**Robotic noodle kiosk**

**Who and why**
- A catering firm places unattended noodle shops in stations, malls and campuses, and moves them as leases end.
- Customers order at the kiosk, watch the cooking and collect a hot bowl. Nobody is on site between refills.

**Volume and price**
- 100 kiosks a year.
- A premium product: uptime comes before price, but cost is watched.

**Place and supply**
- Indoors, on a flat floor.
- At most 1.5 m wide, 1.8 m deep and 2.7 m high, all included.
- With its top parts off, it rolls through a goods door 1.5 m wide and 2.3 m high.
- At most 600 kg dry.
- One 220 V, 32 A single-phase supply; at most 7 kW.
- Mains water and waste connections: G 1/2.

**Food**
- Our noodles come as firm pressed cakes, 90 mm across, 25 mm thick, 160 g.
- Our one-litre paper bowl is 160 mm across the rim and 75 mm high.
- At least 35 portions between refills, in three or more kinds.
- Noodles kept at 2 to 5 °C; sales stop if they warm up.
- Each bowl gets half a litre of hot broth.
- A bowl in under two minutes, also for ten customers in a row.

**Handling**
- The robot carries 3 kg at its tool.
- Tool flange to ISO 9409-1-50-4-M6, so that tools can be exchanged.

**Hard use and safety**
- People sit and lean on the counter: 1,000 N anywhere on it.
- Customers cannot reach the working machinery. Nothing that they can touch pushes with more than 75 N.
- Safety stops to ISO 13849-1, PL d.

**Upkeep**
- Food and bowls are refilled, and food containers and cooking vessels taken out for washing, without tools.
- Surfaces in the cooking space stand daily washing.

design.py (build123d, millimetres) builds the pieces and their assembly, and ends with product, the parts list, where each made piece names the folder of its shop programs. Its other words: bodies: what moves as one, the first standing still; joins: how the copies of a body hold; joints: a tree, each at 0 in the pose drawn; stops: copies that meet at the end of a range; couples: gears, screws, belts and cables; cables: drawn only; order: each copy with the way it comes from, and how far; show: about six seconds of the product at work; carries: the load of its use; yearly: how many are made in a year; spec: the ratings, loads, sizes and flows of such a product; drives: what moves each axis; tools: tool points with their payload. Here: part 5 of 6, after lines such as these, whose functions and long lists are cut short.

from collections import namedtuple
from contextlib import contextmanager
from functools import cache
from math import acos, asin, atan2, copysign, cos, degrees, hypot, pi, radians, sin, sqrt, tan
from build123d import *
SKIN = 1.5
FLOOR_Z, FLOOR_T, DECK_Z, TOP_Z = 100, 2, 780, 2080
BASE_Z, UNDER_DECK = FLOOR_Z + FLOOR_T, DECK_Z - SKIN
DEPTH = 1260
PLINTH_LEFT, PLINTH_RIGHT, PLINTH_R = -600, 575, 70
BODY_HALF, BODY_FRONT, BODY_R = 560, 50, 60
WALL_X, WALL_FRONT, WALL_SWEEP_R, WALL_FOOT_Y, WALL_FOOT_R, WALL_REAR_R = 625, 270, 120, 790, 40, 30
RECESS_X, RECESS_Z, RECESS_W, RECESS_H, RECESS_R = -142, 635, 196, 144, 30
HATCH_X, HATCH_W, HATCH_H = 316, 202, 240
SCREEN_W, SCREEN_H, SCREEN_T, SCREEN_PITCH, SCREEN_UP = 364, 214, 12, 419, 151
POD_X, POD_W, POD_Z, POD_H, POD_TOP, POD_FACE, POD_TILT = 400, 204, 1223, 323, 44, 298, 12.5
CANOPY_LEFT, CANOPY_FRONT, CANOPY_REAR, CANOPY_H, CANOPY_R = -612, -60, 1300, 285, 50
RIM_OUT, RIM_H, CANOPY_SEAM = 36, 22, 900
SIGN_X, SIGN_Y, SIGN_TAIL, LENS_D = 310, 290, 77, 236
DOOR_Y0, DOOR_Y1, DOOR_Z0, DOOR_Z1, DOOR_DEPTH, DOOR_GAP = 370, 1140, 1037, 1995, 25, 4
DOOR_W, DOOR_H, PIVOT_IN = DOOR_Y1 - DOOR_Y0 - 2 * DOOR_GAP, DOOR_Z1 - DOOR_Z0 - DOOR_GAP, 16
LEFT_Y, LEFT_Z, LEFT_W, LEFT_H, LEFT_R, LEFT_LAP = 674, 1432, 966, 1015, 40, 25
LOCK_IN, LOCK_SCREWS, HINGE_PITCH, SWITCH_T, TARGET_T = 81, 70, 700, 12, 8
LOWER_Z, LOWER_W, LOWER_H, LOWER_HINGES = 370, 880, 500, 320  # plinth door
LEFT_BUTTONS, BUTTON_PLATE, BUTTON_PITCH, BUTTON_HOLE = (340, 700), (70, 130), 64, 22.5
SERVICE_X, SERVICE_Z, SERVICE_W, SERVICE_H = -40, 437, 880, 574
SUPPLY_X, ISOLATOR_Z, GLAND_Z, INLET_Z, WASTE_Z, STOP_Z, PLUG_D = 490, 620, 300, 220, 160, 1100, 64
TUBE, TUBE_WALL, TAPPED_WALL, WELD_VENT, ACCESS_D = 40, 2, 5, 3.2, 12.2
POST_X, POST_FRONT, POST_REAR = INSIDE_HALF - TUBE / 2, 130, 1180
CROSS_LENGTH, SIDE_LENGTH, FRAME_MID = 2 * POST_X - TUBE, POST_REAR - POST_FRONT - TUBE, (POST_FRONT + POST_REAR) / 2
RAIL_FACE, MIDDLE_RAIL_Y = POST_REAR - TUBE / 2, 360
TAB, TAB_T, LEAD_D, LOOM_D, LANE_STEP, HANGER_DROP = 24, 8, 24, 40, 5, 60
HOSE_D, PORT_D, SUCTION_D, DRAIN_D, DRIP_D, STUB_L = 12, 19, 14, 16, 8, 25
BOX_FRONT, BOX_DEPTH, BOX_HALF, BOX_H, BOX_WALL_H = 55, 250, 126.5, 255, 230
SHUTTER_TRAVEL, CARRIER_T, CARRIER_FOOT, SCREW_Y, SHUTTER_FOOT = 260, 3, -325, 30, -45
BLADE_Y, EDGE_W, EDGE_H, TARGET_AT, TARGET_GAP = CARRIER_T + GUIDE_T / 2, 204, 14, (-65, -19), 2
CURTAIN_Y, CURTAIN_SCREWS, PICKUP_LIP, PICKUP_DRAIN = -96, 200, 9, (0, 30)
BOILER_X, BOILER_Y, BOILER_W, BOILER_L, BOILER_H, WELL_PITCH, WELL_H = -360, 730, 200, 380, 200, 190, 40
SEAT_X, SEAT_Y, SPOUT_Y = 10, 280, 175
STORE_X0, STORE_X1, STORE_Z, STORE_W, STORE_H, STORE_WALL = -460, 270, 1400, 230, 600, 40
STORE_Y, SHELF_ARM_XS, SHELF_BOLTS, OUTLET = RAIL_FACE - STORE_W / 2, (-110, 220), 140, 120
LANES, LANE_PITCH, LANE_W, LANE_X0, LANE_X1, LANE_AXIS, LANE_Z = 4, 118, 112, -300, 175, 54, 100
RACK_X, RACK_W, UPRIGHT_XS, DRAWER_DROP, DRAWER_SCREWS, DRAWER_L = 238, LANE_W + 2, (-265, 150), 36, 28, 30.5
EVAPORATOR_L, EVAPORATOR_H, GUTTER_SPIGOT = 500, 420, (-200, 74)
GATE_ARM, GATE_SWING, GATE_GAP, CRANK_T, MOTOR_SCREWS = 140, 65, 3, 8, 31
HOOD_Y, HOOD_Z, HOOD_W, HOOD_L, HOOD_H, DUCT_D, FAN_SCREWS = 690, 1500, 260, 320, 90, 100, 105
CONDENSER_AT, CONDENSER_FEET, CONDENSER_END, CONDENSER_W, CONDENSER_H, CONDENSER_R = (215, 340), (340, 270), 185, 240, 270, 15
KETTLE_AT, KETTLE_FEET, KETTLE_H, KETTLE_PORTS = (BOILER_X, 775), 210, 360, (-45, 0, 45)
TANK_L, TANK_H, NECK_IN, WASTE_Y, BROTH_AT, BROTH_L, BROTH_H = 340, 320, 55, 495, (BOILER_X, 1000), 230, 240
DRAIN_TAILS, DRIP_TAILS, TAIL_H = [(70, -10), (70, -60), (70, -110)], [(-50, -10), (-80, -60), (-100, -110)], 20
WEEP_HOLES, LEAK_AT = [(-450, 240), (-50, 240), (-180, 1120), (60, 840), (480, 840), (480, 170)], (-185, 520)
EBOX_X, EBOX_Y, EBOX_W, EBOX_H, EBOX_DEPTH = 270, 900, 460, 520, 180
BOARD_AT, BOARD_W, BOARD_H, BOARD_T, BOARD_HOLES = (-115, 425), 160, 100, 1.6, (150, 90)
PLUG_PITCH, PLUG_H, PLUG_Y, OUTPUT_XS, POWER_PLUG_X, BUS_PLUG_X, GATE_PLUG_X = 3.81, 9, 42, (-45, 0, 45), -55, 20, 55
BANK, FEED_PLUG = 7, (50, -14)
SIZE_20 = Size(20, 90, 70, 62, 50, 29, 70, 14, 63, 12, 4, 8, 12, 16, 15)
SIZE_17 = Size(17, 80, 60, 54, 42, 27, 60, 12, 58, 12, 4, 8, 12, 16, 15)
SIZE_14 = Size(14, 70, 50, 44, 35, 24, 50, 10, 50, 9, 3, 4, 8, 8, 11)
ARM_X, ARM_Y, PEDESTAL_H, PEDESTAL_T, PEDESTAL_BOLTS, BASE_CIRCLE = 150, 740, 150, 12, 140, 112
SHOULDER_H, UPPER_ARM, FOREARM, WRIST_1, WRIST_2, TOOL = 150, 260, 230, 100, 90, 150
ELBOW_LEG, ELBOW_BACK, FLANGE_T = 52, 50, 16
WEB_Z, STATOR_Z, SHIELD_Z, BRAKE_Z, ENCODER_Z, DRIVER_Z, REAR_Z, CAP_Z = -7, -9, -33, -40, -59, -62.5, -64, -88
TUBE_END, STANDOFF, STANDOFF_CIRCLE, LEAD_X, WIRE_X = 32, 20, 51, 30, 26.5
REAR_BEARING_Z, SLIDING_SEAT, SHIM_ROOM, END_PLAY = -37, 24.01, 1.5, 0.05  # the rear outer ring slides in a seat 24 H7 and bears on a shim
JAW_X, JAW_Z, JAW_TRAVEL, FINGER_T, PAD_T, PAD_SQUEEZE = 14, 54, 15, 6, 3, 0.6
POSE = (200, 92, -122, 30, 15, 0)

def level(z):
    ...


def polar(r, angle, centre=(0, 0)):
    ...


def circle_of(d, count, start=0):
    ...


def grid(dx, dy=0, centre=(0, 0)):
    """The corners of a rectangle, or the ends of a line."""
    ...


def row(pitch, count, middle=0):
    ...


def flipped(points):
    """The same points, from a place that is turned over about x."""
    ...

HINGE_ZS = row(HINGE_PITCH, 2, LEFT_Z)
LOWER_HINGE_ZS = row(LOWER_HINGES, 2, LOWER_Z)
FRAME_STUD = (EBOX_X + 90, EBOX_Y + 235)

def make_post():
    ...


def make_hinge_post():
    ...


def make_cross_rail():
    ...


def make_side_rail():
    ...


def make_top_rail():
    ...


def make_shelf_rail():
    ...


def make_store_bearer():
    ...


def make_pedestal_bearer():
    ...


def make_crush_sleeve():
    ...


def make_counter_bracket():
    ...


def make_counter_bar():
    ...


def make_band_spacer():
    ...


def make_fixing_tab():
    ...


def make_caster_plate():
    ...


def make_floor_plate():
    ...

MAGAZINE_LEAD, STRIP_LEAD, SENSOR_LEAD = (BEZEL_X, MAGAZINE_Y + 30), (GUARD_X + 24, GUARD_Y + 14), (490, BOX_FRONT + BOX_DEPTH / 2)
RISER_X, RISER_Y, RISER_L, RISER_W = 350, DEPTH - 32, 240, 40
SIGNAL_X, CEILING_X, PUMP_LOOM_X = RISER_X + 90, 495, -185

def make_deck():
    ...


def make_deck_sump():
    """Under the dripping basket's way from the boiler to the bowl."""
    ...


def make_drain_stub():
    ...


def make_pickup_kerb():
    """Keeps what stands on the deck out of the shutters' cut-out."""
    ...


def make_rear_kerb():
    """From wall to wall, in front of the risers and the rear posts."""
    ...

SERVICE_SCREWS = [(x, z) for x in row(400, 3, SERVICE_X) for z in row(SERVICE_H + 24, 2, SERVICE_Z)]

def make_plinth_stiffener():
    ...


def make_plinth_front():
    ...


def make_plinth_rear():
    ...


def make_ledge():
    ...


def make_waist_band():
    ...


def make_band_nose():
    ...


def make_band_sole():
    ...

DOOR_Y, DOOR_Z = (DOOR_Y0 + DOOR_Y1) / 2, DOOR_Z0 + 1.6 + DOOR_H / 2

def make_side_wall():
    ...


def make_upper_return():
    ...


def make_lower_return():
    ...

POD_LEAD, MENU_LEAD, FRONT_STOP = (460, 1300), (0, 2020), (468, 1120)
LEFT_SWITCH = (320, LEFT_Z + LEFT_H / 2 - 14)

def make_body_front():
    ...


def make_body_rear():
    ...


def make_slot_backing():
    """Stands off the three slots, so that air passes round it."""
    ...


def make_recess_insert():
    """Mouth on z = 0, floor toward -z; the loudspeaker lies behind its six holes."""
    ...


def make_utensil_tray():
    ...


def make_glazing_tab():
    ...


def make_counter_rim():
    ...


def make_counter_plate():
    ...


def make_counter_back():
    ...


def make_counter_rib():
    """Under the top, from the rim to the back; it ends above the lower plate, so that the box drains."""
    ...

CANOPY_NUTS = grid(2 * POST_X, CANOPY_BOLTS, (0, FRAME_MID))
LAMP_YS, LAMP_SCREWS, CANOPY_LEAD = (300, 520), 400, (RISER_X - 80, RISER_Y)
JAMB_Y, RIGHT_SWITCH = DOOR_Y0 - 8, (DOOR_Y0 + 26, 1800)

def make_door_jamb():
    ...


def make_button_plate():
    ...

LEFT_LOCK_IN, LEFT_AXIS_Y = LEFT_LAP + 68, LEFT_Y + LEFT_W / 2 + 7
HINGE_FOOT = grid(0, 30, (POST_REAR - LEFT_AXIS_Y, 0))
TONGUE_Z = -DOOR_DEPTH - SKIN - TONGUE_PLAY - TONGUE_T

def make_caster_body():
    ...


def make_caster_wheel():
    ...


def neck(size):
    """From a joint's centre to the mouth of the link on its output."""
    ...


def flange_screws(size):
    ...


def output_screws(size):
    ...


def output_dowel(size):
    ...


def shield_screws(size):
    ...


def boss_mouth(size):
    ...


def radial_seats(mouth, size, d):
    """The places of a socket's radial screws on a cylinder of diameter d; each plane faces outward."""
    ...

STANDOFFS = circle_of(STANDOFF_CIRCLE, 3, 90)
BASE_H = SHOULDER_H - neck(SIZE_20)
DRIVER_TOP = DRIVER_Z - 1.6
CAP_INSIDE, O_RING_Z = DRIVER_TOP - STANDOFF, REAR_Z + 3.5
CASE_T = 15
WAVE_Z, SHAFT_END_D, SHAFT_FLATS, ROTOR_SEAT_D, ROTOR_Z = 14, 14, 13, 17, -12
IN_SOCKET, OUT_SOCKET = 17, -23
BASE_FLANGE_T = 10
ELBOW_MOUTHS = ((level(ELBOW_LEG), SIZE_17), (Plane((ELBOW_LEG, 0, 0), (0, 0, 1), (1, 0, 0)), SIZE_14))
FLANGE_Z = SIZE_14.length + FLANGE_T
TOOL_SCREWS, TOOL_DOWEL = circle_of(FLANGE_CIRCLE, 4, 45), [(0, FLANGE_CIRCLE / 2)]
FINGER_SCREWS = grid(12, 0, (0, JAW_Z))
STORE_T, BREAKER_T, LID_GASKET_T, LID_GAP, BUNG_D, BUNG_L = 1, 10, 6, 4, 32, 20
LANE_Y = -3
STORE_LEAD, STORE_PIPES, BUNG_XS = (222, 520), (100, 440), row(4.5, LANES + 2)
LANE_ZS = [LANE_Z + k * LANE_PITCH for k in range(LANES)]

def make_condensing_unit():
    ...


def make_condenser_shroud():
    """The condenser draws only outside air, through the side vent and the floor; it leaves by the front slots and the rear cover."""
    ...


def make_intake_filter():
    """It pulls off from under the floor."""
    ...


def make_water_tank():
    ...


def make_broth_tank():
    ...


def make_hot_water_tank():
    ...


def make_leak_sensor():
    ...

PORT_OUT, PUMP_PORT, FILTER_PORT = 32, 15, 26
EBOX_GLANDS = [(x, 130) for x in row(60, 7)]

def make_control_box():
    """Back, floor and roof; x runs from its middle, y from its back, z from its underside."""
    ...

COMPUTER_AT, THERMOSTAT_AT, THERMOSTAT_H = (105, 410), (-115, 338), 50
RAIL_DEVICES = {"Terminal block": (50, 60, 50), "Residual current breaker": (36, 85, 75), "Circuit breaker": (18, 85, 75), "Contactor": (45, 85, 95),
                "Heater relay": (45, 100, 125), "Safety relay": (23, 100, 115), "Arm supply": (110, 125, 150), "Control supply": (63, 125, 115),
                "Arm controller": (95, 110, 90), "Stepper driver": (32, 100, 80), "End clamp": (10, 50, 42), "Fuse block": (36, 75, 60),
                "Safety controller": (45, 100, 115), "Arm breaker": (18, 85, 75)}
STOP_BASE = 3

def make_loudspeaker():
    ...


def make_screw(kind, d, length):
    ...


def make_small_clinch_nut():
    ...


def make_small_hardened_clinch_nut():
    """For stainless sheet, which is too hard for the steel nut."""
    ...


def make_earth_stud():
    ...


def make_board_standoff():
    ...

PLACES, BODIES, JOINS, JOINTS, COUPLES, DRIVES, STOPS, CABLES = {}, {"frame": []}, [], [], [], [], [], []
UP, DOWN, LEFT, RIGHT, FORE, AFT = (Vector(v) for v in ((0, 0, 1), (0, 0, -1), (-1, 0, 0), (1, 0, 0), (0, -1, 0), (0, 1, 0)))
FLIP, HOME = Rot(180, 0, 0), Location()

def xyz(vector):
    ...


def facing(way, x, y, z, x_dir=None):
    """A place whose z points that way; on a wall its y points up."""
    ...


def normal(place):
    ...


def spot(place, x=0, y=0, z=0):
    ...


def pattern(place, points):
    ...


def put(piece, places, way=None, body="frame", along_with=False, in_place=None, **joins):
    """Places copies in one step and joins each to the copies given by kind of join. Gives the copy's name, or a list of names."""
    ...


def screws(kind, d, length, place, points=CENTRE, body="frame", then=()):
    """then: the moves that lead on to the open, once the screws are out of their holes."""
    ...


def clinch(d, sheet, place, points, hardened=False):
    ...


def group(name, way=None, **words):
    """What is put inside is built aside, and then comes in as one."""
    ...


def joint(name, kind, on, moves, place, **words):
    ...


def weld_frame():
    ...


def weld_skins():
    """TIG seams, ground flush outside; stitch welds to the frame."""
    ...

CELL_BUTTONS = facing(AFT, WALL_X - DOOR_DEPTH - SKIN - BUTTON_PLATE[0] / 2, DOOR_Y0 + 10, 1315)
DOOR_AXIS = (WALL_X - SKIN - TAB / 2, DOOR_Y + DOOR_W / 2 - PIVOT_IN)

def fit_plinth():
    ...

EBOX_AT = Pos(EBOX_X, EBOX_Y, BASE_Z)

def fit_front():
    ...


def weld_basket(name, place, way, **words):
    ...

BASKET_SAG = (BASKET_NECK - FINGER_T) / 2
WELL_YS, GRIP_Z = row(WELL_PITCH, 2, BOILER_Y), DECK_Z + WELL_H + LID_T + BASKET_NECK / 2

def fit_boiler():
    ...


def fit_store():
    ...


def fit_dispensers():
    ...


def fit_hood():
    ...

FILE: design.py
def fit_canopy():
    canopy, middle = Pos(0, 0, TOP_Z), TOP_Z + CANOPY_H / 2
    signs = (facing(FORE, SIGN_X, CANOPY_FRONT, middle), facing(RIGHT, WALL_X, SIGN_Y, middle, FORE))
    with group("canopy", UP * 100):
        soffit = put("Soffit", canopy)
        clinch(6, soffit, canopy * Pos(0, 0, SKIN), CANOPY_NUTS)
        clinch(5, soffit, canopy * Pos(0, 0, SKIN), [p for y in LAMP_YS for p in grid(LAMP_SCREWS, 0, (100, y))])
        flue = put("Roof flue", canopy * Pos(BOILER_X, HOOD_Y, SKIN), UP * 30, weld=soffit)
        fascias = [put(piece, canopy, UP * 300, weld=soffit) for piece in ("Front fascia", "Rear fascia", "Corner fascia")]
        drums = [put("Sign drum", sign, normal(sign) * 50, weld=[fascia, fascias[2]]) for sign, fascia in zip(signs, fascias)]
        roof = put("Roof", canopy * Pos(0, 0, CANOPY_H - SKIN), UP * 30, weld=[*fascias, flue])
        for end, fascia, out in (("Front", fascias[0], FORE + LEFT), ("Rear", fascias[1], AFT * 11)):
            for plate, flat, edge, way in ((soffit, RIM_H - SKIN, 0, DOWN), (roof, CANOPY_H - RIM_H, CANOPY_H - RIM_H, UP)):
                ledge = put(end + " rim flat", canopy * Pos(0, 0, flat), out * 100, weld=fascia)
                put(end + " rim edge", canopy * Pos(0, 0, edge), way * 40, weld=[ledge, plate])
        rings = [put("Sign ring", sign * Pos(0, 0, RIM_OUT - SKIN), normal(sign) * 30, weld=drum) for sign, drum in zip(signs, drums)]
        put("Roof cowl", canopy * Pos(BOILER_X, HOOD_Y, CANOPY_H), UP * 40, glue=roof)
        put("Large grommet", facing(DOWN, *CANOPY_LEAD, TOP_Z), DOWN * 20, snap=soffit)
        put("Ceiling clip", [facing(DOWN, x, y, TOP_Z) for x in row(2 * CEILING_X, 2) for y in (500, 880)], DOWN * 20, glue=soffit)
        for sign, ring in zip(signs, rings):
            put("Sign lamp", sign, normal(sign) * 60, glue=fascias[2])
            put("Sign lens", sign * Pos(0, 0, RIM_OUT), normal(sign) * 30, glue=ring)
        for piece, y in zip(("Cell lamp", "Sterilising lamp"), LAMP_YS):
            put(piece, facing(DOWN, 100, y, TOP_Z), DOWN * 30)
            screws("Button", 5, 8, facing(DOWN, 100, y, TOP_Z - 3), grid(LAMP_SCREWS))
    for x, y in CANOPY_NUTS:
        screws("Cap", 6, 12, facing(DOWN, x, y, TOP_Z - TAPPED_WALL), then=[DOWN * 380, AFT * (FRAME_MID - y)])


def fit_buttons():
    """A stop button at each side that has a door, and a shrouded one on the front."""
    flank = facing(LEFT, PLINTH_LEFT + SKIN, *LEFT_BUTTONS, DOWN)
    for piece, place, t, way, nut_way in (("Reset key", flank, SKIN, LEFT * 50, [RIGHT * 50, DOWN * 150, AFT * 60, LEFT * 200]),
                                          ("Release button", CELL_BUTTONS, 3, [AFT * 80, RIGHT * 200], [FORE * 50, LEFT * 70, AFT * 200, RIGHT * 300])):
        for kind, hole in zip((piece, "Stop button"), pattern(place, grid(0, BUTTON_PITCH))):
            put(kind, hole * Pos(0, 0, t), way)
            put("Button nut", hole * FLIP, nut_way)
    face = facing(FORE, FRONT_STOP[0], BODY_FRONT, FRONT_STOP[1])
    put("Stop shroud", face, FORE * 60)
    put("Stop button", face * Pos(0, 0, STOP_BASE), FORE * 80)
    put("Button nut", face * Pos(0, 0, -SKIN) * FLIP, [AFT * 450, RIGHT * 400])


def fit_lock(door, place):
    out = normal(place)
    body = put("Lock body", place, out * 60, door)
    cam = put("Lock handle", place, body=door + " lock", along_with=True)
    screws("Button", 4, 6, place * Pos(0, 0, -SKIN) * FLIP, grid(0, LOCK_SCREWS), door)
    put("Lock tongue", place * Pos(0, 0, TONGUE_Z), out * -15, door + " lock")
    screws("Button", 5, 12, place * Pos(0, 0, TONGUE_Z) * FLIP, body=door + " lock")
    joint(door + " lock", "hinge", door, door + " lock", place, range=[0, 90], holds_by=[cam, body])  # by the detent inside the lock


def hang_left_door(piece, skin, w, hinge_zs, target=None):
    name, face, y, z = piece.lower(), skin - DOOR_DEPTH, LEFT_Y + (LEFT_W - w) / 2, sum(hinge_zs) / 2
    door, hinges = facing(RIGHT, face, y, z), [facing(RIGHT, face - 6, LEFT_AXIS_Y, height) for height in hinge_zs]
    joint(name, "hinge", "frame", name, facing(DOWN, face - 6, LEFT_AXIS_Y, z), range=[0, 180], after={name + " lock": 90})
    with group(name, [AFT * 20, LEFT * 60]):
        plate = put(piece, door, body=name)
        for turn in (0, 180):
            put(piece + " rim", door * Rot(0, 0, turn), RIGHT * 40, name, weld=plate)
        if target:
            put("Door target", target, RIGHT * 40, name, glue=plate)
        for hinge in hinges:
            put("Hinge block", hinge, LEFT * 40)
            put("Hinge leaf", hinge, body=name, along_with=True)
            screws("Button", 4, 6, hinge * Pos(0, 0, 6 + SKIN), grid(0, 30, (-25, 0)), name)
        fit_lock(name, facing(LEFT, face, y - w / 2 + LEFT_LOCK_IN, z, AFT))
    for hinge in hinges:
        screws("Button", 5, 12, hinge * Pos(0, 0, DOOR_DEPTH + 1) * FLIP, HINGE_FOOT)


def hang_doors():
    switches = facing(RIGHT, WALL_X - DOOR_DEPTH, *RIGHT_SWITCH), facing(LEFT, -BODY_HALF, *LEFT_SWITCH, DOWN)
    targets = [switch * Pos(0, 0, DOOR_DEPTH - SKIN) * FLIP for switch in switches]
    for switch in switches:
        put("Door switch", switch, normal(switch) * 60)
        screws("Button", 4, 8, switch * Pos(0, 0, -SKIN) * FLIP, grid(0, 40))
    door = facing(RIGHT, WALL_X, DOOR_Y, DOOR_Z)
    put("Door washer", Pos(*DOOR_AXIS, DOOR_Z0), RIGHT * 40)
    joint("service door", "hinge", "frame", "service door", Pos(*DOOR_AXIS, DOOR_Z), range=[0, 112], after={"service door lock": 90})
    with group("service door", RIGHT * 60):
        leaf = put("Service door", door, body="service door")
        put("Door target", targets[0], LEFT * 40, "service door", glue=leaf)
    put("Door pivot", Pos(*DOOR_AXIS, DOOR_Z0 + 4), UP * 20)
    put("Door pivot", Pos(*DOOR_AXIS, DOOR_Z1 - 4) * FLIP, [DOWN * 20, LEFT * 60, DOWN * 200, FORE * 700])
    fit_lock("service door", door * Pos(LOCK_IN - DOOR_W / 2, 0, 0))
    hang_left_door("Loading door", -BODY_HALF, LEFT_W, HINGE_ZS, targets[1])
    hang_left_door("Plinth door", PLINTH_LEFT, LOWER_W, LOWER_HINGE_ZS)
    cover = facing(AFT, SERVICE_X, DEPTH, SERVICE_Z)
    put("Service cover", cover, AFT * 100)
    screws("Button", 5, 8, cover * Pos(0, 0, SKIN), [(x - SERVICE_X, z - SERVICE_Z) for x, z in SERVICE_SCREWS])


# ---------------------------------------------------------------- the arm's chain

ARM_FOOT = Vector(ARM_X, ARM_Y, DECK_Z + PEDESTAL_H)
AXES = ("base", "shoulder", "elbow", "wrist 1", "wrist 2", "flange")
LINKS = ("frame", "turret", "upper arm", "forearm", "wrist", "hand", "tool")
AXIS_SIZES = (SIZE_20, SIZE_20, SIZE_17, SIZE_14, SIZE_14, SIZE_14)
AXIS_LIMITS, AXIS_SPEEDS = (175, 175, 175, 175, 175, 215), (150, 150, 150, 180, 180, 180)  # of the free arm; in the cell the controller keeps it off the fittings
AXIS_MIDDLES = (200, 90, 0, 0, 0, 0)
TORQUES = {20: (64, 107), 17: (46, 70), 14: (14, 36)}  # N m: the lesser of the reducer's mean load limit and the motor's torque at 70% efficiency; the reducer's peak
SHOULDER_OFFSET = SIZE_20.boss + neck(SIZE_20)
WRIST_OFFSET = SHOULDER_OFFSET - neck(SIZE_17) - ELBOW_LEG + WRIST_1
TOOL_REACH = SIZE_14.drop + FLANGE_Z + TOOL


def arm_frames():
    heading, lift, bend, pitch, yaw, _ = POSE
    out = Vector(*polar(1, heading))
    across = out.cross(UP)
    slope = lambda angle: out * cos(radians(angle)) + UP * sin(radians(angle))
    upper, fore, down = slope(lift), slope(lift + bend), slope(lift + bend + pitch - 90)
    tool = slope(lift + bend + pitch) * cos(radians(yaw)) - across * sin(radians(yaw))
    first = ARM_FOOT + UP * SHOULDER_H
    second = first + across * SHOULDER_OFFSET
    third = second + upper * UPPER_ARM
    elbow = third - across * (neck(SIZE_17) + ELBOW_LEG)
    fourth = elbow + fore * FOREARM
    fifth = fourth + across * WRIST_1
    sixth = fifth + down * WRIST_2
    chain = ((first, across, DOWN), (second, upper, -across), (third, -upper, -across), (fourth, -fore, across), (fifth, -across, down), (sixth, -down, tool))
    return [Location(Plane(centre + z * size.drop, x, z)) for (centre, x, z), size in zip(chain, AXIS_SIZES)], Location(Plane(elbow, fore, across))


HOUSINGS, ELBOW_AT = arm_frames()
HOUSING_LINKS = ("turret", "upper arm", "upper arm", "forearm", "wrist", "hand")
OUTPUT_LINKS = ("frame", "turret", "forearm", "wrist", "hand", "tool")
OUTPUT_CLOCKS = (RIGHT, UP, Plane(ELBOW_AT).x_dir, normal(HOUSINGS[4]), normal(HOUSINGS[5]), UP.cross(normal(HOUSINGS[5])))
OUTPUTS = [Location(Plane(place.position, x, normal(place))) for place, x in zip(HOUSINGS, OUTPUT_CLOCKS)]
HUBS = ("Hub 20", "Hub 20", "Hub 17", "Collar hub", "Hub 14", "Tool flange")
BRAKES = ("Brake", "Brake", "Elbow brake", "Wrist brake", "Wrist brake", "Wrist brake")
TOOL_AT, JAWS = OUTPUTS[5] * Pos(0, 0, FLANGE_Z), (("grip", 1), ("second jaw", -1))


def build_joint(k, way):
    name, size, place, output, link, driven = AXES[k], AXIS_SIZES[k], HOUSINGS[k], OUTPUTS[k], HOUSING_LINKS[k], OUTPUT_LINKS[k]
    rotor, ahead, behind, n = name + " rotor", normal(place) * 110, normal(place) * -110, size.number
    rearward = lambda z: place * Pos(0, 0, z) * FLIP
    with group(name + " joint", way):
        housing = put(f"Housing {n}", place, body=link)
        put("Bearing outer ring", place * Pos(0, 0, WEB_Z), behind, link, press=housing)
        race = put("Bearing inner ring", place * Pos(0, 0, WEB_Z), body=rotor, along_with=True)
        stator = put(f"Stator {n}", place, behind, link, glue=housing)
        with group(rotor, behind):  # a sleeve through the web backs the front inner ring while the shaft goes in
            shaft = put("Rotor shaft", place, body=rotor, press=race)
            magnets = put(f"Rotor {n}", place, behind, rotor, glue=shaft)
            put("Bearing outer ring", place * Pos(0, 0, REAR_BEARING_Z), behind, link)
            put("Bearing inner ring", place * Pos(0, 0, REAR_BEARING_Z), body=rotor, along_with=True, press=shaft)
        with group(name + " shield", behind):
            put(f"End shield {n}", place, body=link)
            put("Bearing shim", place * Pos(0, 0, REAR_BEARING_Z - SHIM_ROOM), ahead, link)
        screws("Cap", 3, 12, rearward(BRAKE_Z), shield_screws(size), link)
        put(BRAKES[k] + " body", place, behind, link)
        put(BRAKES[k] + " disc", place, body=rotor, along_with=True, press=shaft)
        put("Hex standoff", pattern(rearward(BRAKE_Z - 2.5), flipped(STANDOFFS)), behind, link)
        put("Motor encoder ring", place, behind, rotor, press=shaft)
        case = put(f"Reducer case {n}", place, ahead, link)
        ring = put(f"Reducer output {n}", output, body=driven, along_with=True)
        wave = put(f"Wave generator {n}", place, body=rotor, along_with=True, press=shaft)
        screws("Cap", 3, 20, place * Pos(0, 0, CASE_T), flange_screws(size), link)
        put(f"Lip seal {n}", place, ahead, link, press=housing)
        with group(name + " output", ahead):
            hub = put(HUBS[k], output, body=driven)
            put("Hub dowel", output * Pos(*output_dowel(size)[0], size.length - 3), behind, driven, press=hub)
            tube = put("Wire tube", output, behind, driven, press=hub)
        screws("Cap", 3, size.grip + 5, output * Pos(0, 0, size.length + size.grip), output_screws(size), driven)
        put("Output encoder ring", output, behind, driven, press=tube)
        with group(name + " driver", behind):
            put("Tube bush", place, behind, link, press=put("Joint driver", place, body=link))
        put("Hex standoff", pattern(rearward(DRIVER_TOP), flipped(STANDOFFS)), behind, link)
    sense, stands = (-1, -1, -1, 1, -1, 1)[k], link == LINKS[k]
    low = AXIS_MIDDLES[k] - POSE[k] - AXIS_LIMITS[k]
    axis = place * Pos(0, 0, 9)
    joint(name, "hinge", LINKS[k], LINKS[k + 1], axis if sense > 0 else axis * FLIP, range=[low, low + 2 * AXIS_LIMITS[k]])
    joint(rotor, "hinge", link, rotor, place * Pos(0, 0, ROTOR_Z))
    COUPLES.append({"follows": rotor, "drive": name, "ratio": 101 * sense * (1 if stands else -1), "between": [wave, ring if stands else case], "unit": True})
    DRIVES.append({"joint": name, "by": [stator, magnets], "rated": TORQUES[n][0], "peak": TORQUES[n][1], "speed": AXIS_SPEEDS[k], "brake": True})


def cap_joint(k):
    """Once the leads are drawn through the links and plugged in."""
    place, link, n, out = HOUSINGS[k], HOUSING_LINKS[k], AXIS_SIZES[k].number, normal(HOUSINGS[k]) * -40
    with group(AXES[k] + " cap", out):
        put(f"Joint cap {n}", place, body=link)
        put(f"Cap seal {n}", place * Pos(0, 0, O_RING_Z), -out, link)
    screws("Countersunk", 3, 10, place * Pos(0, 0, CAP_Z) * FLIP, flipped(STANDOFFS), link)  # with sealant under their heads


def radial_screws(place, mouth, size, link):
    for seat in radial_seats(mouth, size, size.bore):
        screws("Countersunk", size.screw, 2 * size.screw + 4, place * Location(seat), body=link)


def build_arm(foot):
    put("Arm base", foot)

    def close_boss(k):
        radial_screws(HOUSINGS[k], boss_mouth(AXIS_SIZES[k]), AXIS_SIZES[k], HOUSING_LINKS[k])

    onto_boss = lambda k: Plane(HOUSINGS[k]).x_dir * -30
    build_joint(0, UP * 60)
    radial_screws(foot, level(BASE_H), SIZE_20, "frame")
    build_joint(1, normal(HOUSINGS[1]) * -30)
    close_boss(0)
    mouth = HOUSINGS[1] * Location(boss_mouth(SIZE_20))
    put("Upper arm tube", mouth, normal(mouth) * 30, "upper arm")
    close_boss(1)
    build_joint(2, onto_boss(2))
    close_boss(2)
    put("Elbow", ELBOW_AT, normal(ELBOW_AT) * -30, "forearm")
    mouth = ELBOW_AT * Location(ELBOW_MOUTHS[1][0])
    put("Forearm tube", mouth, normal(mouth) * 30, "forearm")
    for plane, size in ELBOW_MOUTHS:
        radial_screws(ELBOW_AT, plane, size, "forearm")
    for k in (3, 4, 5):
        build_joint(k, onto_boss(k))
        close_boss(k)
    for k in range(len(AXES)):
        cap_joint(k)
    ahead = normal(TOOL_AT)
    put("Tool dowel", TOOL_AT * Pos(*TOOL_DOWEL[0], -6), ahead * 20, "tool", press="Tool flange-1")
    gripper = put("Gripper body", TOOL_AT, ahead * 30, "tool")
    jaws = [put("Left jaw" if way > 0 else "Right jaw", TOOL_AT * Pos(way * JAW_X, 0, 0), body=name, along_with=True) for name, way in JAWS]
    screws("Cap", 6, 14, TOOL_AT * Pos(0, 0, 6), TOOL_SCREWS, "tool")
    for name, way in JAWS:
        place = TOOL_AT * Location(Plane((0, 0, TOOL), (way, 0, 0), (0, -way, 0)))
        with group(name + " finger", UP * 30):
            finger = put("Finger", place, body=name)
            put("Finger pad", place, UP * 20, name, glue=finger)
        screws("Cap", 4, 12, TOOL_AT * facing(AFT, way * JAW_X, FINGER_T / 2, 0), FINGER_SCREWS, name)
        joint(name, "slide", "tool", name, TOOL_AT * facing(RIGHT * way, way * JAW_X, 0, 38), range=[0, JAW_TRAVEL])
    COUPLES.append({"follows": "second jaw", "drive": "grip", "ratio": 1, "between": jaws[::-1], "unit": True})  # a pinion between the two racks
    DRIVES.append({"joint": "grip", "by": [gripper, jaws[0]], "rated": 63, "peak": 63, "speed": 40, "brake": True})  # no brake, but gearing that locks itself


def fit_arm():
    deck, foot = Pos(ARM_X, ARM_Y, DECK_Z), Pos(ARM_FOOT)
    with group("pedestal", UP * 1400):
        plate = put("Pedestal foot", deck)
        column = put("Pedestal column", deck * Pos(0, 0, PEDESTAL_T), UP * 30, weld=plate)
        put("Pedestal top", foot * Pos(0, 0, -PEDESTAL_T), UP * 30, weld=column)
    bolts = grid(PEDESTAL_BOLTS, PEDESTAL_BOLTS)
    screws("Cap", 8, 65, deck * Pos(0, 0, PEDESTAL_T), bolts)
    put("Pedestal nut", pattern(deck * Pos(0, 0, -SKIN - TUBE) * FLIP, bolts), DOWN * 90)
    with group("arm", [UP * 2, FORE * 200, RIGHT * 150, UP * 1200]):
        build_arm(foot)
    for x, y in circle_of(BASE_CIRCLE, 4, 22.5):
        screws("Cap", 6, 20, foot * Pos(x, y, BASE_FLANGE_T), then=[Vector(x, y), RIGHT * (copysign(160, x) - 2 * x), FORE * (300 + 2 * y)])
    opened = {copy: xyz(Plane(TOOL_AT).x_dir * (way * JAW_TRAVEL)) for name, way in JAWS for copy in BODIES[name]}
    weld_basket("front basket", Pos(spot(TOOL_AT, z=TOOL) + DOWN * BASKET_SAG), normal(TOOL_AT) * 150, aside=opened)
    # The basket hangs by its upper ring on the shut fingers, and is free only once they open
    joint("front basket", "slide", "tool", "front basket", TOOL_AT * Pos(0, 0, TOOL), range=[0, 120], loose=True, after={"grip": JAW_TRAVEL})


for stage in (weld_frame, weld_skins, fit_plinth, fit_front, fit_boiler, fit_store, fit_dispensers, fit_hood, fit_arm, fit_canopy, fit_buttons, hang_doors):
    stage()


# ---------------------------------------------------------------- cables and hoses

def cable(d, finish, *corners):
    """Runs through corners, each a point or (body, point), with bends of four diameters where there is room."""
    bodies, points = zip(*[(c[0], Vector(c[1])) if isinstance(c, tuple) and isinstance(c[0], str) else ("frame", Vector(c)) for c in corners])
    legs = [b - a for a, b in zip(points, points[1:])]
    turns = [0, *[tan(radians(a.get_angle(b)) / 2) for a, b in zip(legs, legs[1:])], 0]
    room = [leg.length / max(turns[k] + turns[k + 1], 1e-6) for k, leg in enumerate(legs)]
    cuts = [turn * min(4 * d, *room[max(k - 1, 0):k + 1]) for k, turn in enumerate(turns)]
    through = []
    for k, leg in enumerate(legs):
        way = leg.normalized()
        for body, point in ((bodies[k], points[k] + way * cuts[k]), (bodies[k + 1], points[k + 1] - way * cuts[k + 1])):
            if not through or (point - Vector(through[-1][1])).length > 0.5:
                through.append([body, xyz(point), xyz(way)])
    CABLES.append({"d": d, "finish": finish, "through": through})


def on(copy, x=0, y=0, z=0):
    """A point of a copy, from its piece's coordinates."""
    piece, number = copy.rsplit("-", 1)
    return spot(PLACES[piece][int(number) - 1], x, y, z)


def walk(start, *moves):
    """Corners from a point on; a move is a step (Vector), or the coordinates to go to (dict)."""
    corners = [Vector(start)]
    for move in moves:
        corners.append(corners[-1] + move if isinstance(move, Vector) else Vector(*[move.get(axis, v) for axis, v in zip("xyz", corners[-1])]))
    return corners


WIRING_Y, LOOM_Z, CEILING_Z = EBOX_Y + 166, 680, TOP_Z - HANGER_DROP
TAKEN_LANES = [0] * len(EBOX_GLANDS)


def terminal(copy, x=0, end=1):
    """From the upper (1) or lower (-1) terminal step of a rail device to the wiring plane under the lid."""
    _, h, depth = RAIL_DEVICES[copy.rsplit("-", 1)[0]]
    return walk(on(copy, x, end * (h / 2 - 8), depth - 18), {"y": WIRING_Y})


def board_pin(x, y):
    return walk(on("Output board-1", x, y, BOARD_T + PLUG_H), AFT * 70)


def output(channel):
    return board_pin(OUTPUT_XS[channel // BANK] + row(PLUG_PITCH, 10)[channel % BANK], PLUG_Y)


def computer_port(x):
    return walk(on("Ordering computer-1", x, 60, 20), UP * 25, AFT * 50)


def thermostat_pin(x):
    return walk(on("Store thermostat-1", x, 0, THERMOSTAT_H), {"y": WIRING_Y})


def store_lead(start, hole):
    """From a point in the cold store, up its back wall and out through a hole of the bung."""
    x = STORE_LEAD[0] + BUNG_XS[hole]
    return walk(start, {"y": STORE_Y + LANE_Y + RACK_W / 2 + 5}, *[{"x": x}] * (start[0] != x), {"z": STORE_Z + STORE_LEAD[1]}, {"y": RISER_Y})


def socket_lead(lane, hole):
    return store_lead((STORE_LEAD[0] + BUNG_XS[hole], STORE_Y + LANE_Y + 19, STORE_Z + LANE_ZS[lane] - DRAWER_DROP), hole)


def wire(source, gland, trunk, tail, d=4, finish="grey rubber", step=LANE_STEP):
    """From a terminal out of the control box, in its own lane along a trunk, and back down a tail that is given from the load on."""
    k, mouth = TAKEN_LANES[gland], spot(EBOX_AT, *EBOX_GLANDS[gland], EBOX_H)
    TAKEN_LANES[gland] += 1
    lanes = 20 // step
    lane = Vector(*[row(step, lanes)[n % lanes] for n in (k, k // lanes, k + k // lanes)])
    rise = walk(source[-1], {"z": mouth.Z - 180})[1:] if source[-1].Z < mouth.Z - 200 else []
    cable(d, finish, *source, *rise, *[p + lane for p in walk(mouth + DOWN * 60, {"z": LOOM_Z}, *trunk)], *tail[::-1])

def wire_mains():
    plug = put("Mains plug", facing(LEFT, SUPPLY_X - 120, DEPTH + 100, PLUG_D / 2), UP * 50)
    cable(14, "black rubber", *walk(on(plug), {"x": SUPPLY_X}, {"z": GLAND_Z}, {"y": DEPTH - 90}, {"z": ISOLATOR_Z - 8}, {"y": DEPTH + 4}))
    wire(terminal("Terminal block-1", -15), 6, [{"y": DEPTH - 140}], walk((SUPPLY_X, DEPTH + 4, ISOLATOR_Z + 8), FORE * 60), 14, "black rubber", 10)
    wire(terminal("Terminal block-1"), 6, [{"y": FRAME_STUD[1]}], walk(on("Earth lug-2", -20, 0, 3), LEFT * 20, {"z": LOOM_Z}), 4, "#7ab51d rubber", 10)
    wire(terminal("Heater relay-1"), 5, [{"y": 1110}, {"x": BOILER_X + 100}], walk(on("Immersion heater-1", z=60), {"y": 1110}), 12, "orange rubber", 10)
    wire(terminal("Circuit breaker-2"), 5, [{"y": 1140}], walk(on("Hot water tank-1", 90, 0, 300), AFT * 50, RIGHT * 70, {"y": 1135}, {"z": LOOM_Z}), 7, "black rubber", 10)
    cable(5, "brown rubber", *terminal("Circuit breaker-3"), *thermostat_pin(-40)[::-1])
    wire(thermostat_pin(-25), 5, [{"y": 420}], walk(on("Condensing unit-1", -80, 10, 180), {"z": LOOM_Z}), 7, "black rubber", 10)
    cable(4, "#7ab51d rubber", *terminal("Terminal block-1", 0, -1), *walk(on("Earth lug-1", -20, 0, 3), RIGHT * 20, {"y": WIRING_Y})[::-1])
    for a, b in ((("Terminal block-1", 15, -1), ("Residual current breaker-1", 0, -1)), (("Circuit breaker-1",), ("Heater relay-1", 0, -1)),
                 *[(("Residual current breaker-1", 6 * k - 15), (f"Circuit breaker-{k}", 0, -1)) for k in (1, 2, 3, 4)],
                 (("Circuit breaker-4", -3), ("Control supply-1", 0, -1)), (("Circuit breaker-4", 3), ("Contactor-1", 0, -1)),
                 (("Contactor-1",), ("Contactor-2", 0, -1)), (("Contactor-2",), ("Arm supply-1", 0, -1))):
        cable(5, "brown rubber", *terminal(*a), *terminal(*b)[::-1])


RIGHT_RISER, LEFT_RISER = [{"y": RISER_Y}, {"x": SIGNAL_X}], [{"y": RISER_Y}, {"x": -RISER_X}, {"z": CEILING_Z}]
CEILING = [*RIGHT_RISER, {"z": CEILING_Z}, {"x": CEILING_X}]
TO_PICKUP = [{"y": 400}, {"x": HATCH_X - 170}, {"y": SENSOR_LEAD[1]}, {"z": DECK_Z + CARRIER_FOOT + 15}]


def wire_safety():
    inputs, outputs = (iter([terminal("Safety controller-1", x, end) for x in row(4, 11)]) for end in (1, -1))

    def watch(trunk, tail, d=4):
        wire(next(inputs), 3, trunk, tail, d, "yellow rubber")

    for end in (("Fuse block-1", 3), ("Safety relay-1", -6), ("Safety relay-2", -6), ("Stepper driver-1", 0, -1), ("Stepper driver-2", 0, -1), ("Arm controller-1", -42, -1)):
        cable(3, "yellow rubber", *next(outputs), *terminal(*end)[::-1])
    watch([*RIGHT_RISER, {"z": STOP_Z - 80}], walk(on("Stop button-1", z=-32), FORE * 25))
    cable(4, "yellow rubber", *walk(on("Stop button-1", -6, 0, -32), FORE * 18, {"z": CEILING_Z - 9}, {"y": 100}, {"z": FRONT_STOP[1]}),
          *walk(on("Stop button-4", z=-32), {"y": 100})[::-1])  # the front button, in series with the rear one
    for button in ("Stop button-2", "Reset key-1"):
        watch([{"y": 420}, {"x": -POST_X + 20}], walk(on(button, z=-32), {"x": -POST_X + 20}))
    for tail in (*[walk(on(button, z=-32), FORE * reach, {"z": CEILING_Z}) for button, reach in (("Stop button-3", 20), ("Release button-1", 28))],
                 walk(on("Door switch-3", 9, 0, 6), AFT * 22, LEFT * 40, {"z": CEILING_Z})):
        watch([*CEILING, {"y": tail[-1].Y}], tail)
    tail = walk(on("Door switch-4", 9, 0, 6), DOWN * 22, RIGHT * 36, {"z": CEILING_Z})
    watch([*LEFT_RISER, {"x": -CEILING_X}, {"y": tail[-1].Y}], tail)
    for k, shutter in enumerate(("hatch", "inner shutter"), 1):
        watch(TO_PICKUP[:3], walk(on(f"Door switch-{k}", -9, 0, 4), {"z": LOOM_Z}, TO_PICKUP[2]))
        blade = [(shutter, on(f"Shutter-{k}", 95, BLADE_Y + 2.5, z)) for z in (BOX_H - EDGE_H - 4.5, SHUTTER_FOOT + 15)]
        watch(TO_PICKUP, [*blade, *walk(blade[-1][1], TO_PICKUP[3], TO_PICKUP[2])[1:]], 3)


def wire_controls():
    fuses = [terminal("Fuse block-1", x) for x in row(6, 6)]
    links = [(terminal("Arm supply-1"), terminal("Arm breaker-1", 0, -1)), (terminal("Arm breaker-1", 5), terminal("Arm controller-1", -35, -1)),
             (terminal("Arm controller-1", -42), board_pin(BUS_PLUG_X, -PLUG_Y)), (terminal("Arm controller-1", -36), computer_port(60)),
             (terminal("Control supply-1"), terminal("Fuse block-1", 0, -1)), (fuses[0], computer_port(40)), (fuses[1], terminal("Arm controller-1", -8, -1)),
             (fuses[2], terminal("Safety relay-1", -8, -1)), (terminal("Safety relay-1"), terminal("Safety relay-2", -8, -1)),
             (terminal("Safety relay-2", 6), board_pin(POWER_PLUG_X, -PLUG_Y))]
    for k in (1, 2):
        links += [(terminal("Safety relay-1", 4 * k - 4, -1), terminal(f"Contactor-{k}", 12, -1)), (terminal("Safety relay-2", 4, -1), terminal(f"Stepper driver-{k}", -8, -1)),
                  (terminal("Arm controller-1", 15 * k, -1), terminal(f"Stepper driver-{k}", 8, -1))]
    inputs = iter([terminal("Arm controller-1", x) for x in row(5, 16, 7)])
    for a, b in (*links, (next(inputs), thermostat_pin(10))):
        cable(4, "blue rubber", *a, *b[::-1])
    wire(fuses[4], 3, [{"x": EBOX_X - EBOX_W / 2 + 20}], walk(on("Axial fan-1", 0, 60, TUBE / 2), {"z": LOOM_Z}))
    for k, way in ((1, 1), (2, -1)):
        tail = [on(f"Menu display-{k}", 130 * way, 80, -SCREEN_T - z) for z in (0, 25)] + walk((MENU_LEAD[0] - 4 * way, BODY_FRONT - 25, MENU_LEAD[1]), {"y": 85})
        wire(computer_port(20 * k - 80), 4, [*CEILING, {"y": 85}], tail, 5, "black rubber")
    tail = [on("Touch screen-1", POD_LEAD[0] - POD_X, -100, z) for z in (-8, -30)] + walk((POD_LEAD[0], BODY_FRONT - 20, POD_LEAD[1]), {"y": 85})
    wire(computer_port(-20), 4, [*CEILING, {"y": 85}, {"z": POD_LEAD[1] + 60}], tail, 5, "black rubber")
    wire(computer_port(0), 4, [{"y": 450}, {"x": RECESS_X}, {"y": 200}], walk(on("Loudspeaker-1", z=50), AFT * 40))
    inward, low = TO_PICKUP[2:]
    for k in (1, 2):
        wire(terminal(f"Stepper driver-{k}"), 2, TO_PICKUP, walk(on(f"Shutter motor-{k}", 0, 21, -30), inward), 5)
        upper = [on(f"Proximity switch-{2 * k - 1}", 15, 0, 2), *walk(on(f"Proximity switch-{2 * k - 1}", 28, 0, 2), low, inward)]
        for tail in (upper, walk(on(f"Proximity switch-{2 * k}", 0, -5, 2), low, inward)):
            wire(next(inputs), 2, TO_PICKUP, tail, 3)
    for start in (walk(on("Bowl sensor-1", 10, 0, 7), {"x": SENSOR_LEAD[0]}), walk(on("Hand sensor-1", CURTAIN_SCREWS / 2 + 7, 0, 7), {"x": SENSOR_LEAD[0]}, {"y": SENSOR_LEAD[1] - 4})):
        wire(next(inputs), 2, TO_PICKUP[:3], [*start[:-1], *walk(start[-1], {"z": LOOM_Z})], 3)
    for sensor in ("Water probe-1", "Float switch-1"):
        wire(next(inputs), 2, [{"y": 1075}, {"x": -240}], walk(on(sensor, z=30), {"y": 1075}))
    for end in (on("Water tank-1", 100, 60, TANK_H), on("Broth tank-1", 80, -10, BROTH_H)):
        wire(next(inputs), 0, [{"x": PUMP_LOOM_X}, {"y": end.Y}], walk(end, UP * 40, {"x": PUMP_LOOM_X}), 3)
    wire(next(inputs), 0, [{"x": PUMP_LOOM_X}, {"y": LEAK_AT[1]}], [on("Leak sensor-1", z=14)], 3)
    for source, tail in ((thermostat_pin(35), store_lead(tuple(on("Evaporator-1", EVAPORATOR_L / 2 - 15, 170, 5)), 0)), (next(inputs), socket_lead(LANES - 1, 1)),
                         (next(inputs), walk(on("Gearmotor-6", 8, 0, -58), UP * 45, LEFT * 55, {"y": RISER_Y}))):
        wire(source, 4, [{"y": RISER_Y}, {"x": CANOPY_LEAD[0] + 30}, {"z": tail[-1].Z}], tail, 3)
    wire(next(inputs), 4, LEFT_RISER, walk(on("Gearmotor-1", 8, 0, -58), {"z": CEILING_Z}), 3)
    for k in range(1, LANES + 1):
        cable(4, "grey rubber", *walk(on(f"Drawer plug-{k}", 19, 0, 15), AFT * 15), *walk(on(f"Gearmotor-{k + 1}", z=-45) + AFT * 16.5, AFT * 17.5)[::-1])
        if k < LANES:
            cable(3, "grey rubber", *walk(on(f"Drawer socket-{k}", 19, 0, 10), FORE * 44), *walk(on(f"Drawer socket-{k + 1}", 19, 0, 20), FORE * 44)[::-1])


def wire_loads():
    channels = iter(range(BANK * len(OUTPUT_XS)))

    def up_riser(tail, source=None, d=4):
        wire(source or output(next(channels)), 1, [{"y": RISER_Y}, {"x": CANOPY_LEAD[0]}, {"z": tail[-1].Z}], tail, d)

    for k in range(LANES):
        up_riser(socket_lead(k, LANES + 1 - k), board_pin(row(2 * PLUG_PITCH, LANES, FEED_PLUG[0])[k], FEED_PLUG[1]), 3)
    up_riser(walk(on("Gearmotor-6", z=-58), UP * 30, LEFT * 55, {"y": RISER_Y}))
    for k, x, source in ((1, 0, None), (2, 0, None), (3, -4, None), (3, 0, None), (3, 4, terminal("Fuse block-1", 15))):
        up_riser(walk(on(f"Drawer socket-{LANES + k}", x), {"y": RISER_Y}), source, 3)
    for lamp, x, source in (("Sterilising lamp-1", CEILING_X - 25, None), ("Cell lamp-1", CEILING_X - 20, terminal("Fuse block-1", 9))):
        up_riser(walk(on(lamp, LAMP_SCREWS / 2 - 15, 0, 18), {"x": x}, {"y": 820, "z": CEILING_Z}, {"x": CANOPY_LEAD[0] - 50}, {"y": RISER_Y}), source)
    up_riser(walk(on("Sign lamp-1", 40), AFT * 100))
    up_riser(walk(on("Sign lamp-2", 40), LEFT * 100))
    wire(output(next(channels)), 1, [*LEFT_RISER, {"y": HOOD_Y + 180}], walk(on("Axial fan-2", 0, 60, TUBE / 2), AFT * 50))
    wire(board_pin(GATE_PLUG_X, -PLUG_Y), 1, LEFT_RISER, walk(on("Gearmotor-1", z=-58), {"z": CEILING_Z}))
    cable(3, "blue rubber", *output(next(channels)), *walk(terminal("Heater relay-1", 15)[0], {"y": WIRING_Y}, UP * 200)[::-1])
    for end in [on(f"Pump-{k}", 0, -40, PORT_OUT + 24) for k in (1, 2)] + [on(f"Solenoid valve-{k}", z=76) for k in (1, 2, 3, 4)] + [on("Drain valve-1", 70, 0, 30)]:
        wire(output(next(channels)), 0, [{"x": PUMP_LOOM_X}, {"y": end.Y}], walk(end, {"x": PUMP_LOOM_X}))
    wire(output(next(channels)), 0, [{"x": PUMP_LOOM_X}, {"y": MAGAZINE_LEAD[1]}], walk((*MAGAZINE_LEAD, DECK_Z), {"z": LOOM_Z}))
    wire(output(next(channels)), 0, [{"x": PUMP_LOOM_X}, {"y": 200}], walk(on("Light strip-1", 0, -400, 3), DOWN * 30, {"x": STRIP_LEAD[0], "z": DECK_Z + 50}, {"z": LOOM_Z + 20}))


def wire_arm():
    """Two PTFE cores of 2.5 mm2 carry 48 V from driver to driver, and a thin cable CAN and safe torque off; all three twist along the wire tubes.
    They are drawn through with bare crimp contacts, which then latch into their keyed housings."""
    def by_axis(k, lane):
        socket, x, apex = (OUT_SOCKET - 1.5, 1, CAP_INSIDE + 2) if lane else (OUT_SOCKET + 1.5, -1.7, CAP_INSIDE + 5)
        turn = [(HOUSING_LINKS[k], spot(HOUSINGS[k], u, 1.5 * lane, z)) for u, z in ((socket, DRIVER_TOP - 5), (socket, apex), (x, apex))]
        return [*turn, (OUTPUT_LINKS[k], spot(HOUSINGS[k], x, 1.5 * lane, 20))]

    def by_boss(k, lane):
        size, entry = AXIS_SIZES[k], DRIVER_TOP - 6.5
        way = ((IN_SOCKET, entry), (LEAD_X, entry), (LEAD_X, BRAKE_Z - 8), (size.stator / 2 + 8, -size.drop))
        return [(HOUSING_LINKS[k], spot(HOUSINGS[k], x, 2.9 * lane, z)) for x, z in way]

    for lane, d, colour, source in ((1, 2.7, "red", terminal("Arm breaker-1")), (-1, 2.7, "black", terminal("Arm supply-1", 20)), (0, 3, "orange", terminal("Safety controller-1", 20, -1))):
        base, elbow = by_axis(0, lane), by_axis(2, lane)
        wire(source, 2, [{"x": ARM_X, "y": ARM_Y + 100}], [*base, walk(base[-1][1], {"z": LOOM_Z})[1]], d, colour + " rubber")
        elbow.append(("forearm", ELBOW_AT.position + Plane(ELBOW_AT).y_dir * 3 * lane))
        for near, far in ((by_boss(0, lane), by_axis(1, lane)), (by_boss(1, lane), by_boss(2, -lane)), (elbow, by_boss(3, -lane)),
                          (by_axis(3, lane), by_boss(4, lane)), (by_axis(4, lane), by_boss(5, lane))):
            cable(d, colour + " rubber", *near, *far[::-1])
    loop = ((OUT_SOCKET - 1.5, DRIVER_TOP - 5), (OUT_SOCKET - 1.5, CAP_INSIDE + 2.5), (0, CAP_INSIDE + 2.5))
    cable(4, "orange rubber", *[("hand", spot(HOUSINGS[5], x, 0, z)) for x, z in loop], ("tool", spot(TOOL_AT, z=-2)))
    for link, place, size in zip(HOUSING_LINKS, HOUSINGS, AXIS_SIZES):
        plug, rim = [(WIRE_X, DRIVER_TOP - 2.5), (IN_SOCKET, DRIVER_TOP - 2.5)], size.stator / 2 - 1.7
        phase = [(rim, STATOR_Z - 19), (WIRE_X, SHIELD_Z + 1.5), *plug] if rim < WIRE_X else [(WIRE_X, STATOR_Z - 21), *plug]
        coil = [(24.6, BRAKE_Z - 6), (WIRE_X, BRAKE_Z - 8), *plug]
        for lead, y, colour in zip((coil, phase, phase, phase, coil), row(1.4, 5), ("red", "brown", "black", "grey", "blue")):
            cable(1.2, colour + " rubber", *[(link, spot(place, x, y, z)) for x, z in lead])


def lay_hoses():
    """Mains water passes master valve 4 and the filter, and then valve 3 into the boiler, or the heater and valve 2 to the spout: two shut valves lie in each way.
    Pump 1 doses concentrate through valve 1 into the tee under the spout; water alone rinses it after each bowl. Pump 2 empties the waste tank, which takes all drains."""
    def hose(*corners, d=HOSE_D):
        cable(d, "#d8e4ea rubber", *corners)

    valve = lambda k, end: on(f"Solenoid valve-{k}", 0, 36 * end, PORT_OUT)
    pump = lambda k, end: on(f"Pump-{k}", PUMP_PORT * end, 76, PORT_OUT)
    neck = lambda x, y, z: on("Water tank-1", x, TANK_L / 2 - NECK_IN + y, z)
    waste = lambda tail, z: walk(on("Water tank-1", *tail, TANK_H + TAIL_H), {"z": z})[::-1]
    hot, cold, relief = (on("Hot water tank-1", 0, y, KETTLE_H + 25) for y in KETTLE_PORTS)
    to_heater, to_boiler, raw = (on("Water filter-1", x, 38, 44) for x in row(FILTER_PORT, 3))
    over, beside_tanks, on_rail = {"z": 540}, {"x": -215}, BASE_Z + TUBE + 7
    hose(*walk(on("Bulkhead fitting-1", z=30), {"y": POST_REAR}, {"x": SUPPLY_X - 100, "z": on_rail}),
         *walk(valve(4, -1), DOWN * 50, {"x": -175, "y": 990}, {"y": POST_REAR}, {"z": on_rail})[::-1])
    hose(*walk(valve(4, 1), over), *walk(raw, over)[::-1])
    hose(*walk(to_boiler, {"z": 570}), *walk(valve(3, 1), {"z": 570})[::-1])
    hose(*walk(valve(3, -1), DOWN * 50, beside_tanks, {"z": 720}, {"y": 1040}), *walk(on("Feed fitting-1", z=30), {"y": 1040})[::-1])
    hose(*walk(to_heater, over, {"x": -240}, {"y": 900}), *walk(cold, over)[::-1])
    hose(*walk(hot, over), *walk(valve(2, 1), over)[::-1])
    hose(*walk(valve(2, -1), DOWN * 50, beside_tanks, {"z": 650}, {"y": SPOUT_Y}), *walk(on("Spout union-1", z=-40), {"z": 650})[::-1])
    hose(*walk(relief, over), *waste(DRIP_TAILS[0], 540))
    hose(*walk(pump(1, -1), UP * 50, {"x": -215}, {"z": 450}, {"x": -245, "y": 740}, {"y": 950}), *walk(on("Broth tank-1", 0, BROTH_L / 2 - NECK_IN, 3), {"z": 450})[::-1])
    hose(pump(1, 1), valve(1, -1))
    hose(*walk(valve(1, 1), {"z": 720}, {"y": SPOUT_Y}), on("Spout union-1", -28, 0, -20))
    hose(*walk(pump(2, -1), UP * 50, beside_tanks, {"z": 480}), *walk(neck(12, 33, 3), {"z": 480})[::-1])
    hose(*walk(pump(2, 1), UP * 50, beside_tanks), *walk(on("Bulkhead fitting-2", z=30), {"y": POST_REAR - 15}, beside_tanks)[::-1])
    hose(*walk(on("Hose tail-1", z=30), AFT * 70, {"x": BOILER_X - 135, "z": 650}, {"y": WASTE_Y + 170, "z": 490}), *walk(neck(-29, 0, TANK_H), {"z": 490})[::-1], d=20)
    hose(on("Drain valve-1", z=70), neck(0, 0, TANK_H - 40), d=30)
    for k, tail in enumerate(DRAIN_TAILS, 1):  # sump, bowl seat and pickup box
        hose(*walk(on(f"Drain stub-{k}", z=STUB_L), {"z": 630}), *waste(tail, 530), d=DRAIN_D + 4)
    for tail, start in zip(DRIP_TAILS[1:], (walk(on("Gutter pipe-1", z=STUB_L), {"y": RISER_Y}, {"x": -250, "z": 1300}),
                                            walk(on("Gutter stub-1", z=STUB_L), DOWN * 50, {"x": -270, "y": RISER_Y, "z": 1250}))):
        hose(*start[:-1], *walk(start[-1], {"z": 755}, {"y": RISER_Y + 20, "z": 710}, {"z": 585}, {"x": BOILER_X + tail[0], "y": 940, "z": 568}), *waste(tail, 555))
    # Suction line and capillary, in one foam sleeve against condensation
    cable(SUCTION_D, "black rubber", *walk(on("Condensing unit-1", RISER_X - CONDENSER_AT[0], 90, CONDENSER_H), {"z": 480}, {"x": RISER_X + 12, "y": 520}, {"z": 715},
                                    {"x": RISER_X, "y": RISER_Y}, {"z": STORE_Z + STORE_PIPES[1]}, {"x": STORE_PIPES[0], "y": RAIL_FACE + 45}, {"y": RAIL_FACE - STORE_WALL - STORE_T}))


for stage in (wire_mains, wire_safety, wire_controls, wire_loads, wire_arm, lay_hoses):
    stage()


# ---------------------------------------------------------------- the working cycle

def reach(x, y, z, heading, roll=0):
    """Joint values that bring the tool centre to a point, with the tool level and pointing along the heading."""
    wx, wy = polar(-TOOL_REACH, heading, (x - ARM_X, y - ARM_Y))
    turn = (degrees(atan2(wy, wx) + asin(WRIST_OFFSET / hypot(wx, wy)))) % 360
    out, rise = sqrt(wx ** 2 + wy ** 2 - WRIST_OFFSET ** 2), z + WRIST_2 - ARM_FOOT.Z - SHOULDER_H
    bend = -acos((out ** 2 + rise ** 2 - UPPER_ARM ** 2 - FOREARM ** 2) / (2 * UPPER_ARM * FOREARM))
    lift = atan2(rise, out) - atan2(FOREARM * sin(bend), UPPER_ARM + FOREARM * cos(bend))
    angles = (turn, degrees(lift), degrees(bend), -degrees(lift + bend), heading - turn, roll)
    return {name: round(angle - drawn, 2) for name, angle, drawn in zip(AXES, angles, POSE)}


def over_well(height):
    return reach(BOILER_X, WELL_YS[0], GRIP_Z + BASKET_SAG + height, 180)


DIP = (160, 120, 80, 40)
SHOW = [{"move": {**over_well(195), "outlet gate": GATE_SWING}, "seconds": 0.6},
        *[{"move": {**over_well(height), "feed 1": 36 * k}, "seconds": 0.14, "steady": True} for k, height in enumerate((*DIP, 0.2), 1)],
        {"move": {"grip": JAW_TRAVEL, "feed 1": 270}, "seconds": 0.4},
        {"move": {"grip": 0, "feed 1": 360}, "seconds": 0.4},
        *[{"move": over_well(height), "seconds": 0.14, "steady": True} for height in (*DIP[::-1], 195)],
        {"move": {**dict.fromkeys(AXES, 0), "outlet gate": 0}, "seconds": 0.5},
        {"move": {**reach(SEAT_X, SEAT_Y + 20, 1120, 270, 30), "bowl release": 180}, "seconds": 0.8},
        {"move": {**reach(SEAT_X, SEAT_Y + 10, 1040, 270, 160), "bowl release": 360}, "seconds": 0.8},
        {"move": reach(SEAT_X, SEAT_Y + 20, 1120, 270), "seconds": 0.9},
        {"move": {**dict.fromkeys(AXES, 0), "hatch": SHUTTER_TRAVEL}, "seconds": 2.6, "steady": True}]

if __name__ == "__main__":
    assembly = Compound(children=[
        *[place * make_floor_plate() for place in PLACES["Floor plate"]],  # Floor plate
        *[place * make_small_clinch_nut() for place in PLACES["Small clinch nut"]],  # Small clinch nut
        *[place * make_earth_stud() for place in PLACES["Earth stud"]],  # Earth stud
        *[place * make_caster_plate() for place in PLACES["Caster plate"]],  # Caster plate
        *[place * make_post() for place in PLACES["Post"]],  # Post
        *[place * make_hinge_post() for place in PLACES["Hinge post"]],  # Hinge post
        *[place * make_cross_rail() for place in PLACES["Cross rail"]],  # Cross rail
        *[place * make_side_rail() for place in PLACES["Side rail"]],  # Side rail
        *[place * make_pedestal_bearer() for place in PLACES["Pedestal bearer"]],  # Pedestal bearer
        *[place * make_crush_sleeve() for place in PLACES["Crush sleeve"]],  # Crush sleeve
        *[place * make_counter_bracket() for place in PLACES["Counter bracket"]],  # Counter bracket
        *[place * make_counter_bar() for place in PLACES["Counter bar"]],  # Counter bar
        *[place * make_deck() for place in PLACES["Deck"]],  # Deck
        *[place * make_small_hardened_clinch_nut() for place in PLACES["Small hardened clinch nut"]],  # Small hardened clinch nut
        *[place * make_deck_sump() for place in PLACES["Deck sump"]],  # Deck sump
        *[place * make_drain_stub() for place in PLACES["Drain stub"]],  # Drain stub
        *[place * make_pickup_kerb() for place in PLACES["Pickup kerb"]],  # Pickup kerb
        *[place * make_rear_kerb() for place in PLACES["Rear kerb"]],  # Rear kerb
        *[place * make_ledge() for place in PLACES["Ledge"]],  # Ledge
        *[place * make_top_rail() for place in PLACES["Top rail"]],  # Top rail
        *[place * make_shelf_rail() for place in PLACES["Shelf rail"]],  # Shelf rail
        *[place * make_store_bearer() for place in PLACES["Store bearer"]],  # Store bearer
        *[place * make_plinth_front() for place in PLACES["Plinth front"]],  # Plinth front
        *[place * make_fixing_tab() for place in PLACES["Fixing tab"]],  # Fixing tab
        *[place * make_plinth_rear() for place in PLACES["Plinth rear"]],  # Plinth rear
        *[place * make_body_front() for place in PLACES["Body front"]],  # Body front
        *[place * make_glazing_tab() for place in PLACES["Glazing tab"]],  # Glazing tab
        *[place * make_utensil_tray() for place in PLACES["Utensil tray"]],  # Utensil tray
        *[place * make_body_rear() for place in PLACES["Body rear"]],  # Body rear
        *[place * make_band_spacer() for place in PLACES["Band spacer"]],  # Band spacer
        *[place * make_band_nose() for place in PLACES["Band nose"]],  # Band nose
        *[place * make_band_sole() for place in PLACES["Band sole"]],  # Band sole
        *[place * make_upper_return() for place in PLACES["Upper return"]],  # Upper return
        *[place * make_lower_return() for place in PLACES["Lower return"]],  # Lower return
        *[place * make_waist_band() for place in PLACES["Waist band"]],  # Waist band
        *[place * make_side_wall() for place in PLACES["Side wall"]],  # Side wall
        *[place * make_door_jamb() for place in PLACES["Door jamb"]],  # Door jamb
        *[place * make_button_plate() for place in PLACES["Button plate"]],  # Button plate
        *[place * make_caster_body() for place in PLACES["Caster body"]],  # Caster body
        *[place * make_caster_wheel() for place in PLACES["Caster wheel"]],  # Caster wheel
        *[place * make_screw("Cap", 6, 14) for place in PLACES["Cap screw M6x14"]],  # Cap screw M6x14
        *[place * make_plinth_stiffener() for place in PLACES["Plinth stiffener"]],  # Plinth stiffener
        *[place * make_screw("Button", 5, 8) for place in PLACES["Button screw M5x8"]],  # Button screw M5x8
        *[place * make_slot_backing() for place in PLACES["Slot backing"]],  # Slot backing
        *[place * make_recess_insert() for place in PLACES["Recess insert"]],  # Recess insert
        *[place * make_loudspeaker() for place in PLACES["Loudspeaker"]],  # Loudspeaker
        *[place * make_screw("Button", 4, 8) for place in PLACES["Button screw M4x8"]],  # Button screw M4x8
        *[place * make_screw("Button", 5, 10) for place in PLACES["Button screw M5x10"]],  # Button screw M5x10
        *[place * make_counter_rim() for place in PLACES["Counter rim"]],  # Counter rim
        *[place * make_counter_plate() for place in PLACES["Counter plate"]],  # Counter plate
        *[place * make_counter_back() for place in PLACES["Counter back"]],  # Counter back
        *[place * make_counter_rib() for place in PLACES["Counter rib"]],  # Counter rib
        *[place * make_screw("Cap", 8, 40) for place in PLACES["Cap screw M8x40"]],  # Cap screw M8x40
        *[place * make_condensing_unit() for place in PLACES["Condensing unit"]],  # Condensing unit
        *[place * make_condenser_shroud() for place in PLACES["Condenser shroud"]],  # Condenser shroud
        *[place * make_intake_filter() for place in PLACES["Intake filter"]],  # Intake filter
        *[place * make_leak_sensor() for place in PLACES["Leak sensor"]],  # Leak sensor
        *[place * make_hot_water_tank() for place in PLACES["Hot water tank"]],  # Hot water tank
        *[place * make_water_tank() for place in PLACES["Water tank"]],  # Water tank
        *[place * make_broth_tank() for place in PLACES["Broth tank"]],  # Broth tank
        *[place * make_control_box() for place in PLACES["Control box"]],  # Control box
        *[place * make_board_standoff() for place in PLACES["Board standoff"]],  # Board standoff
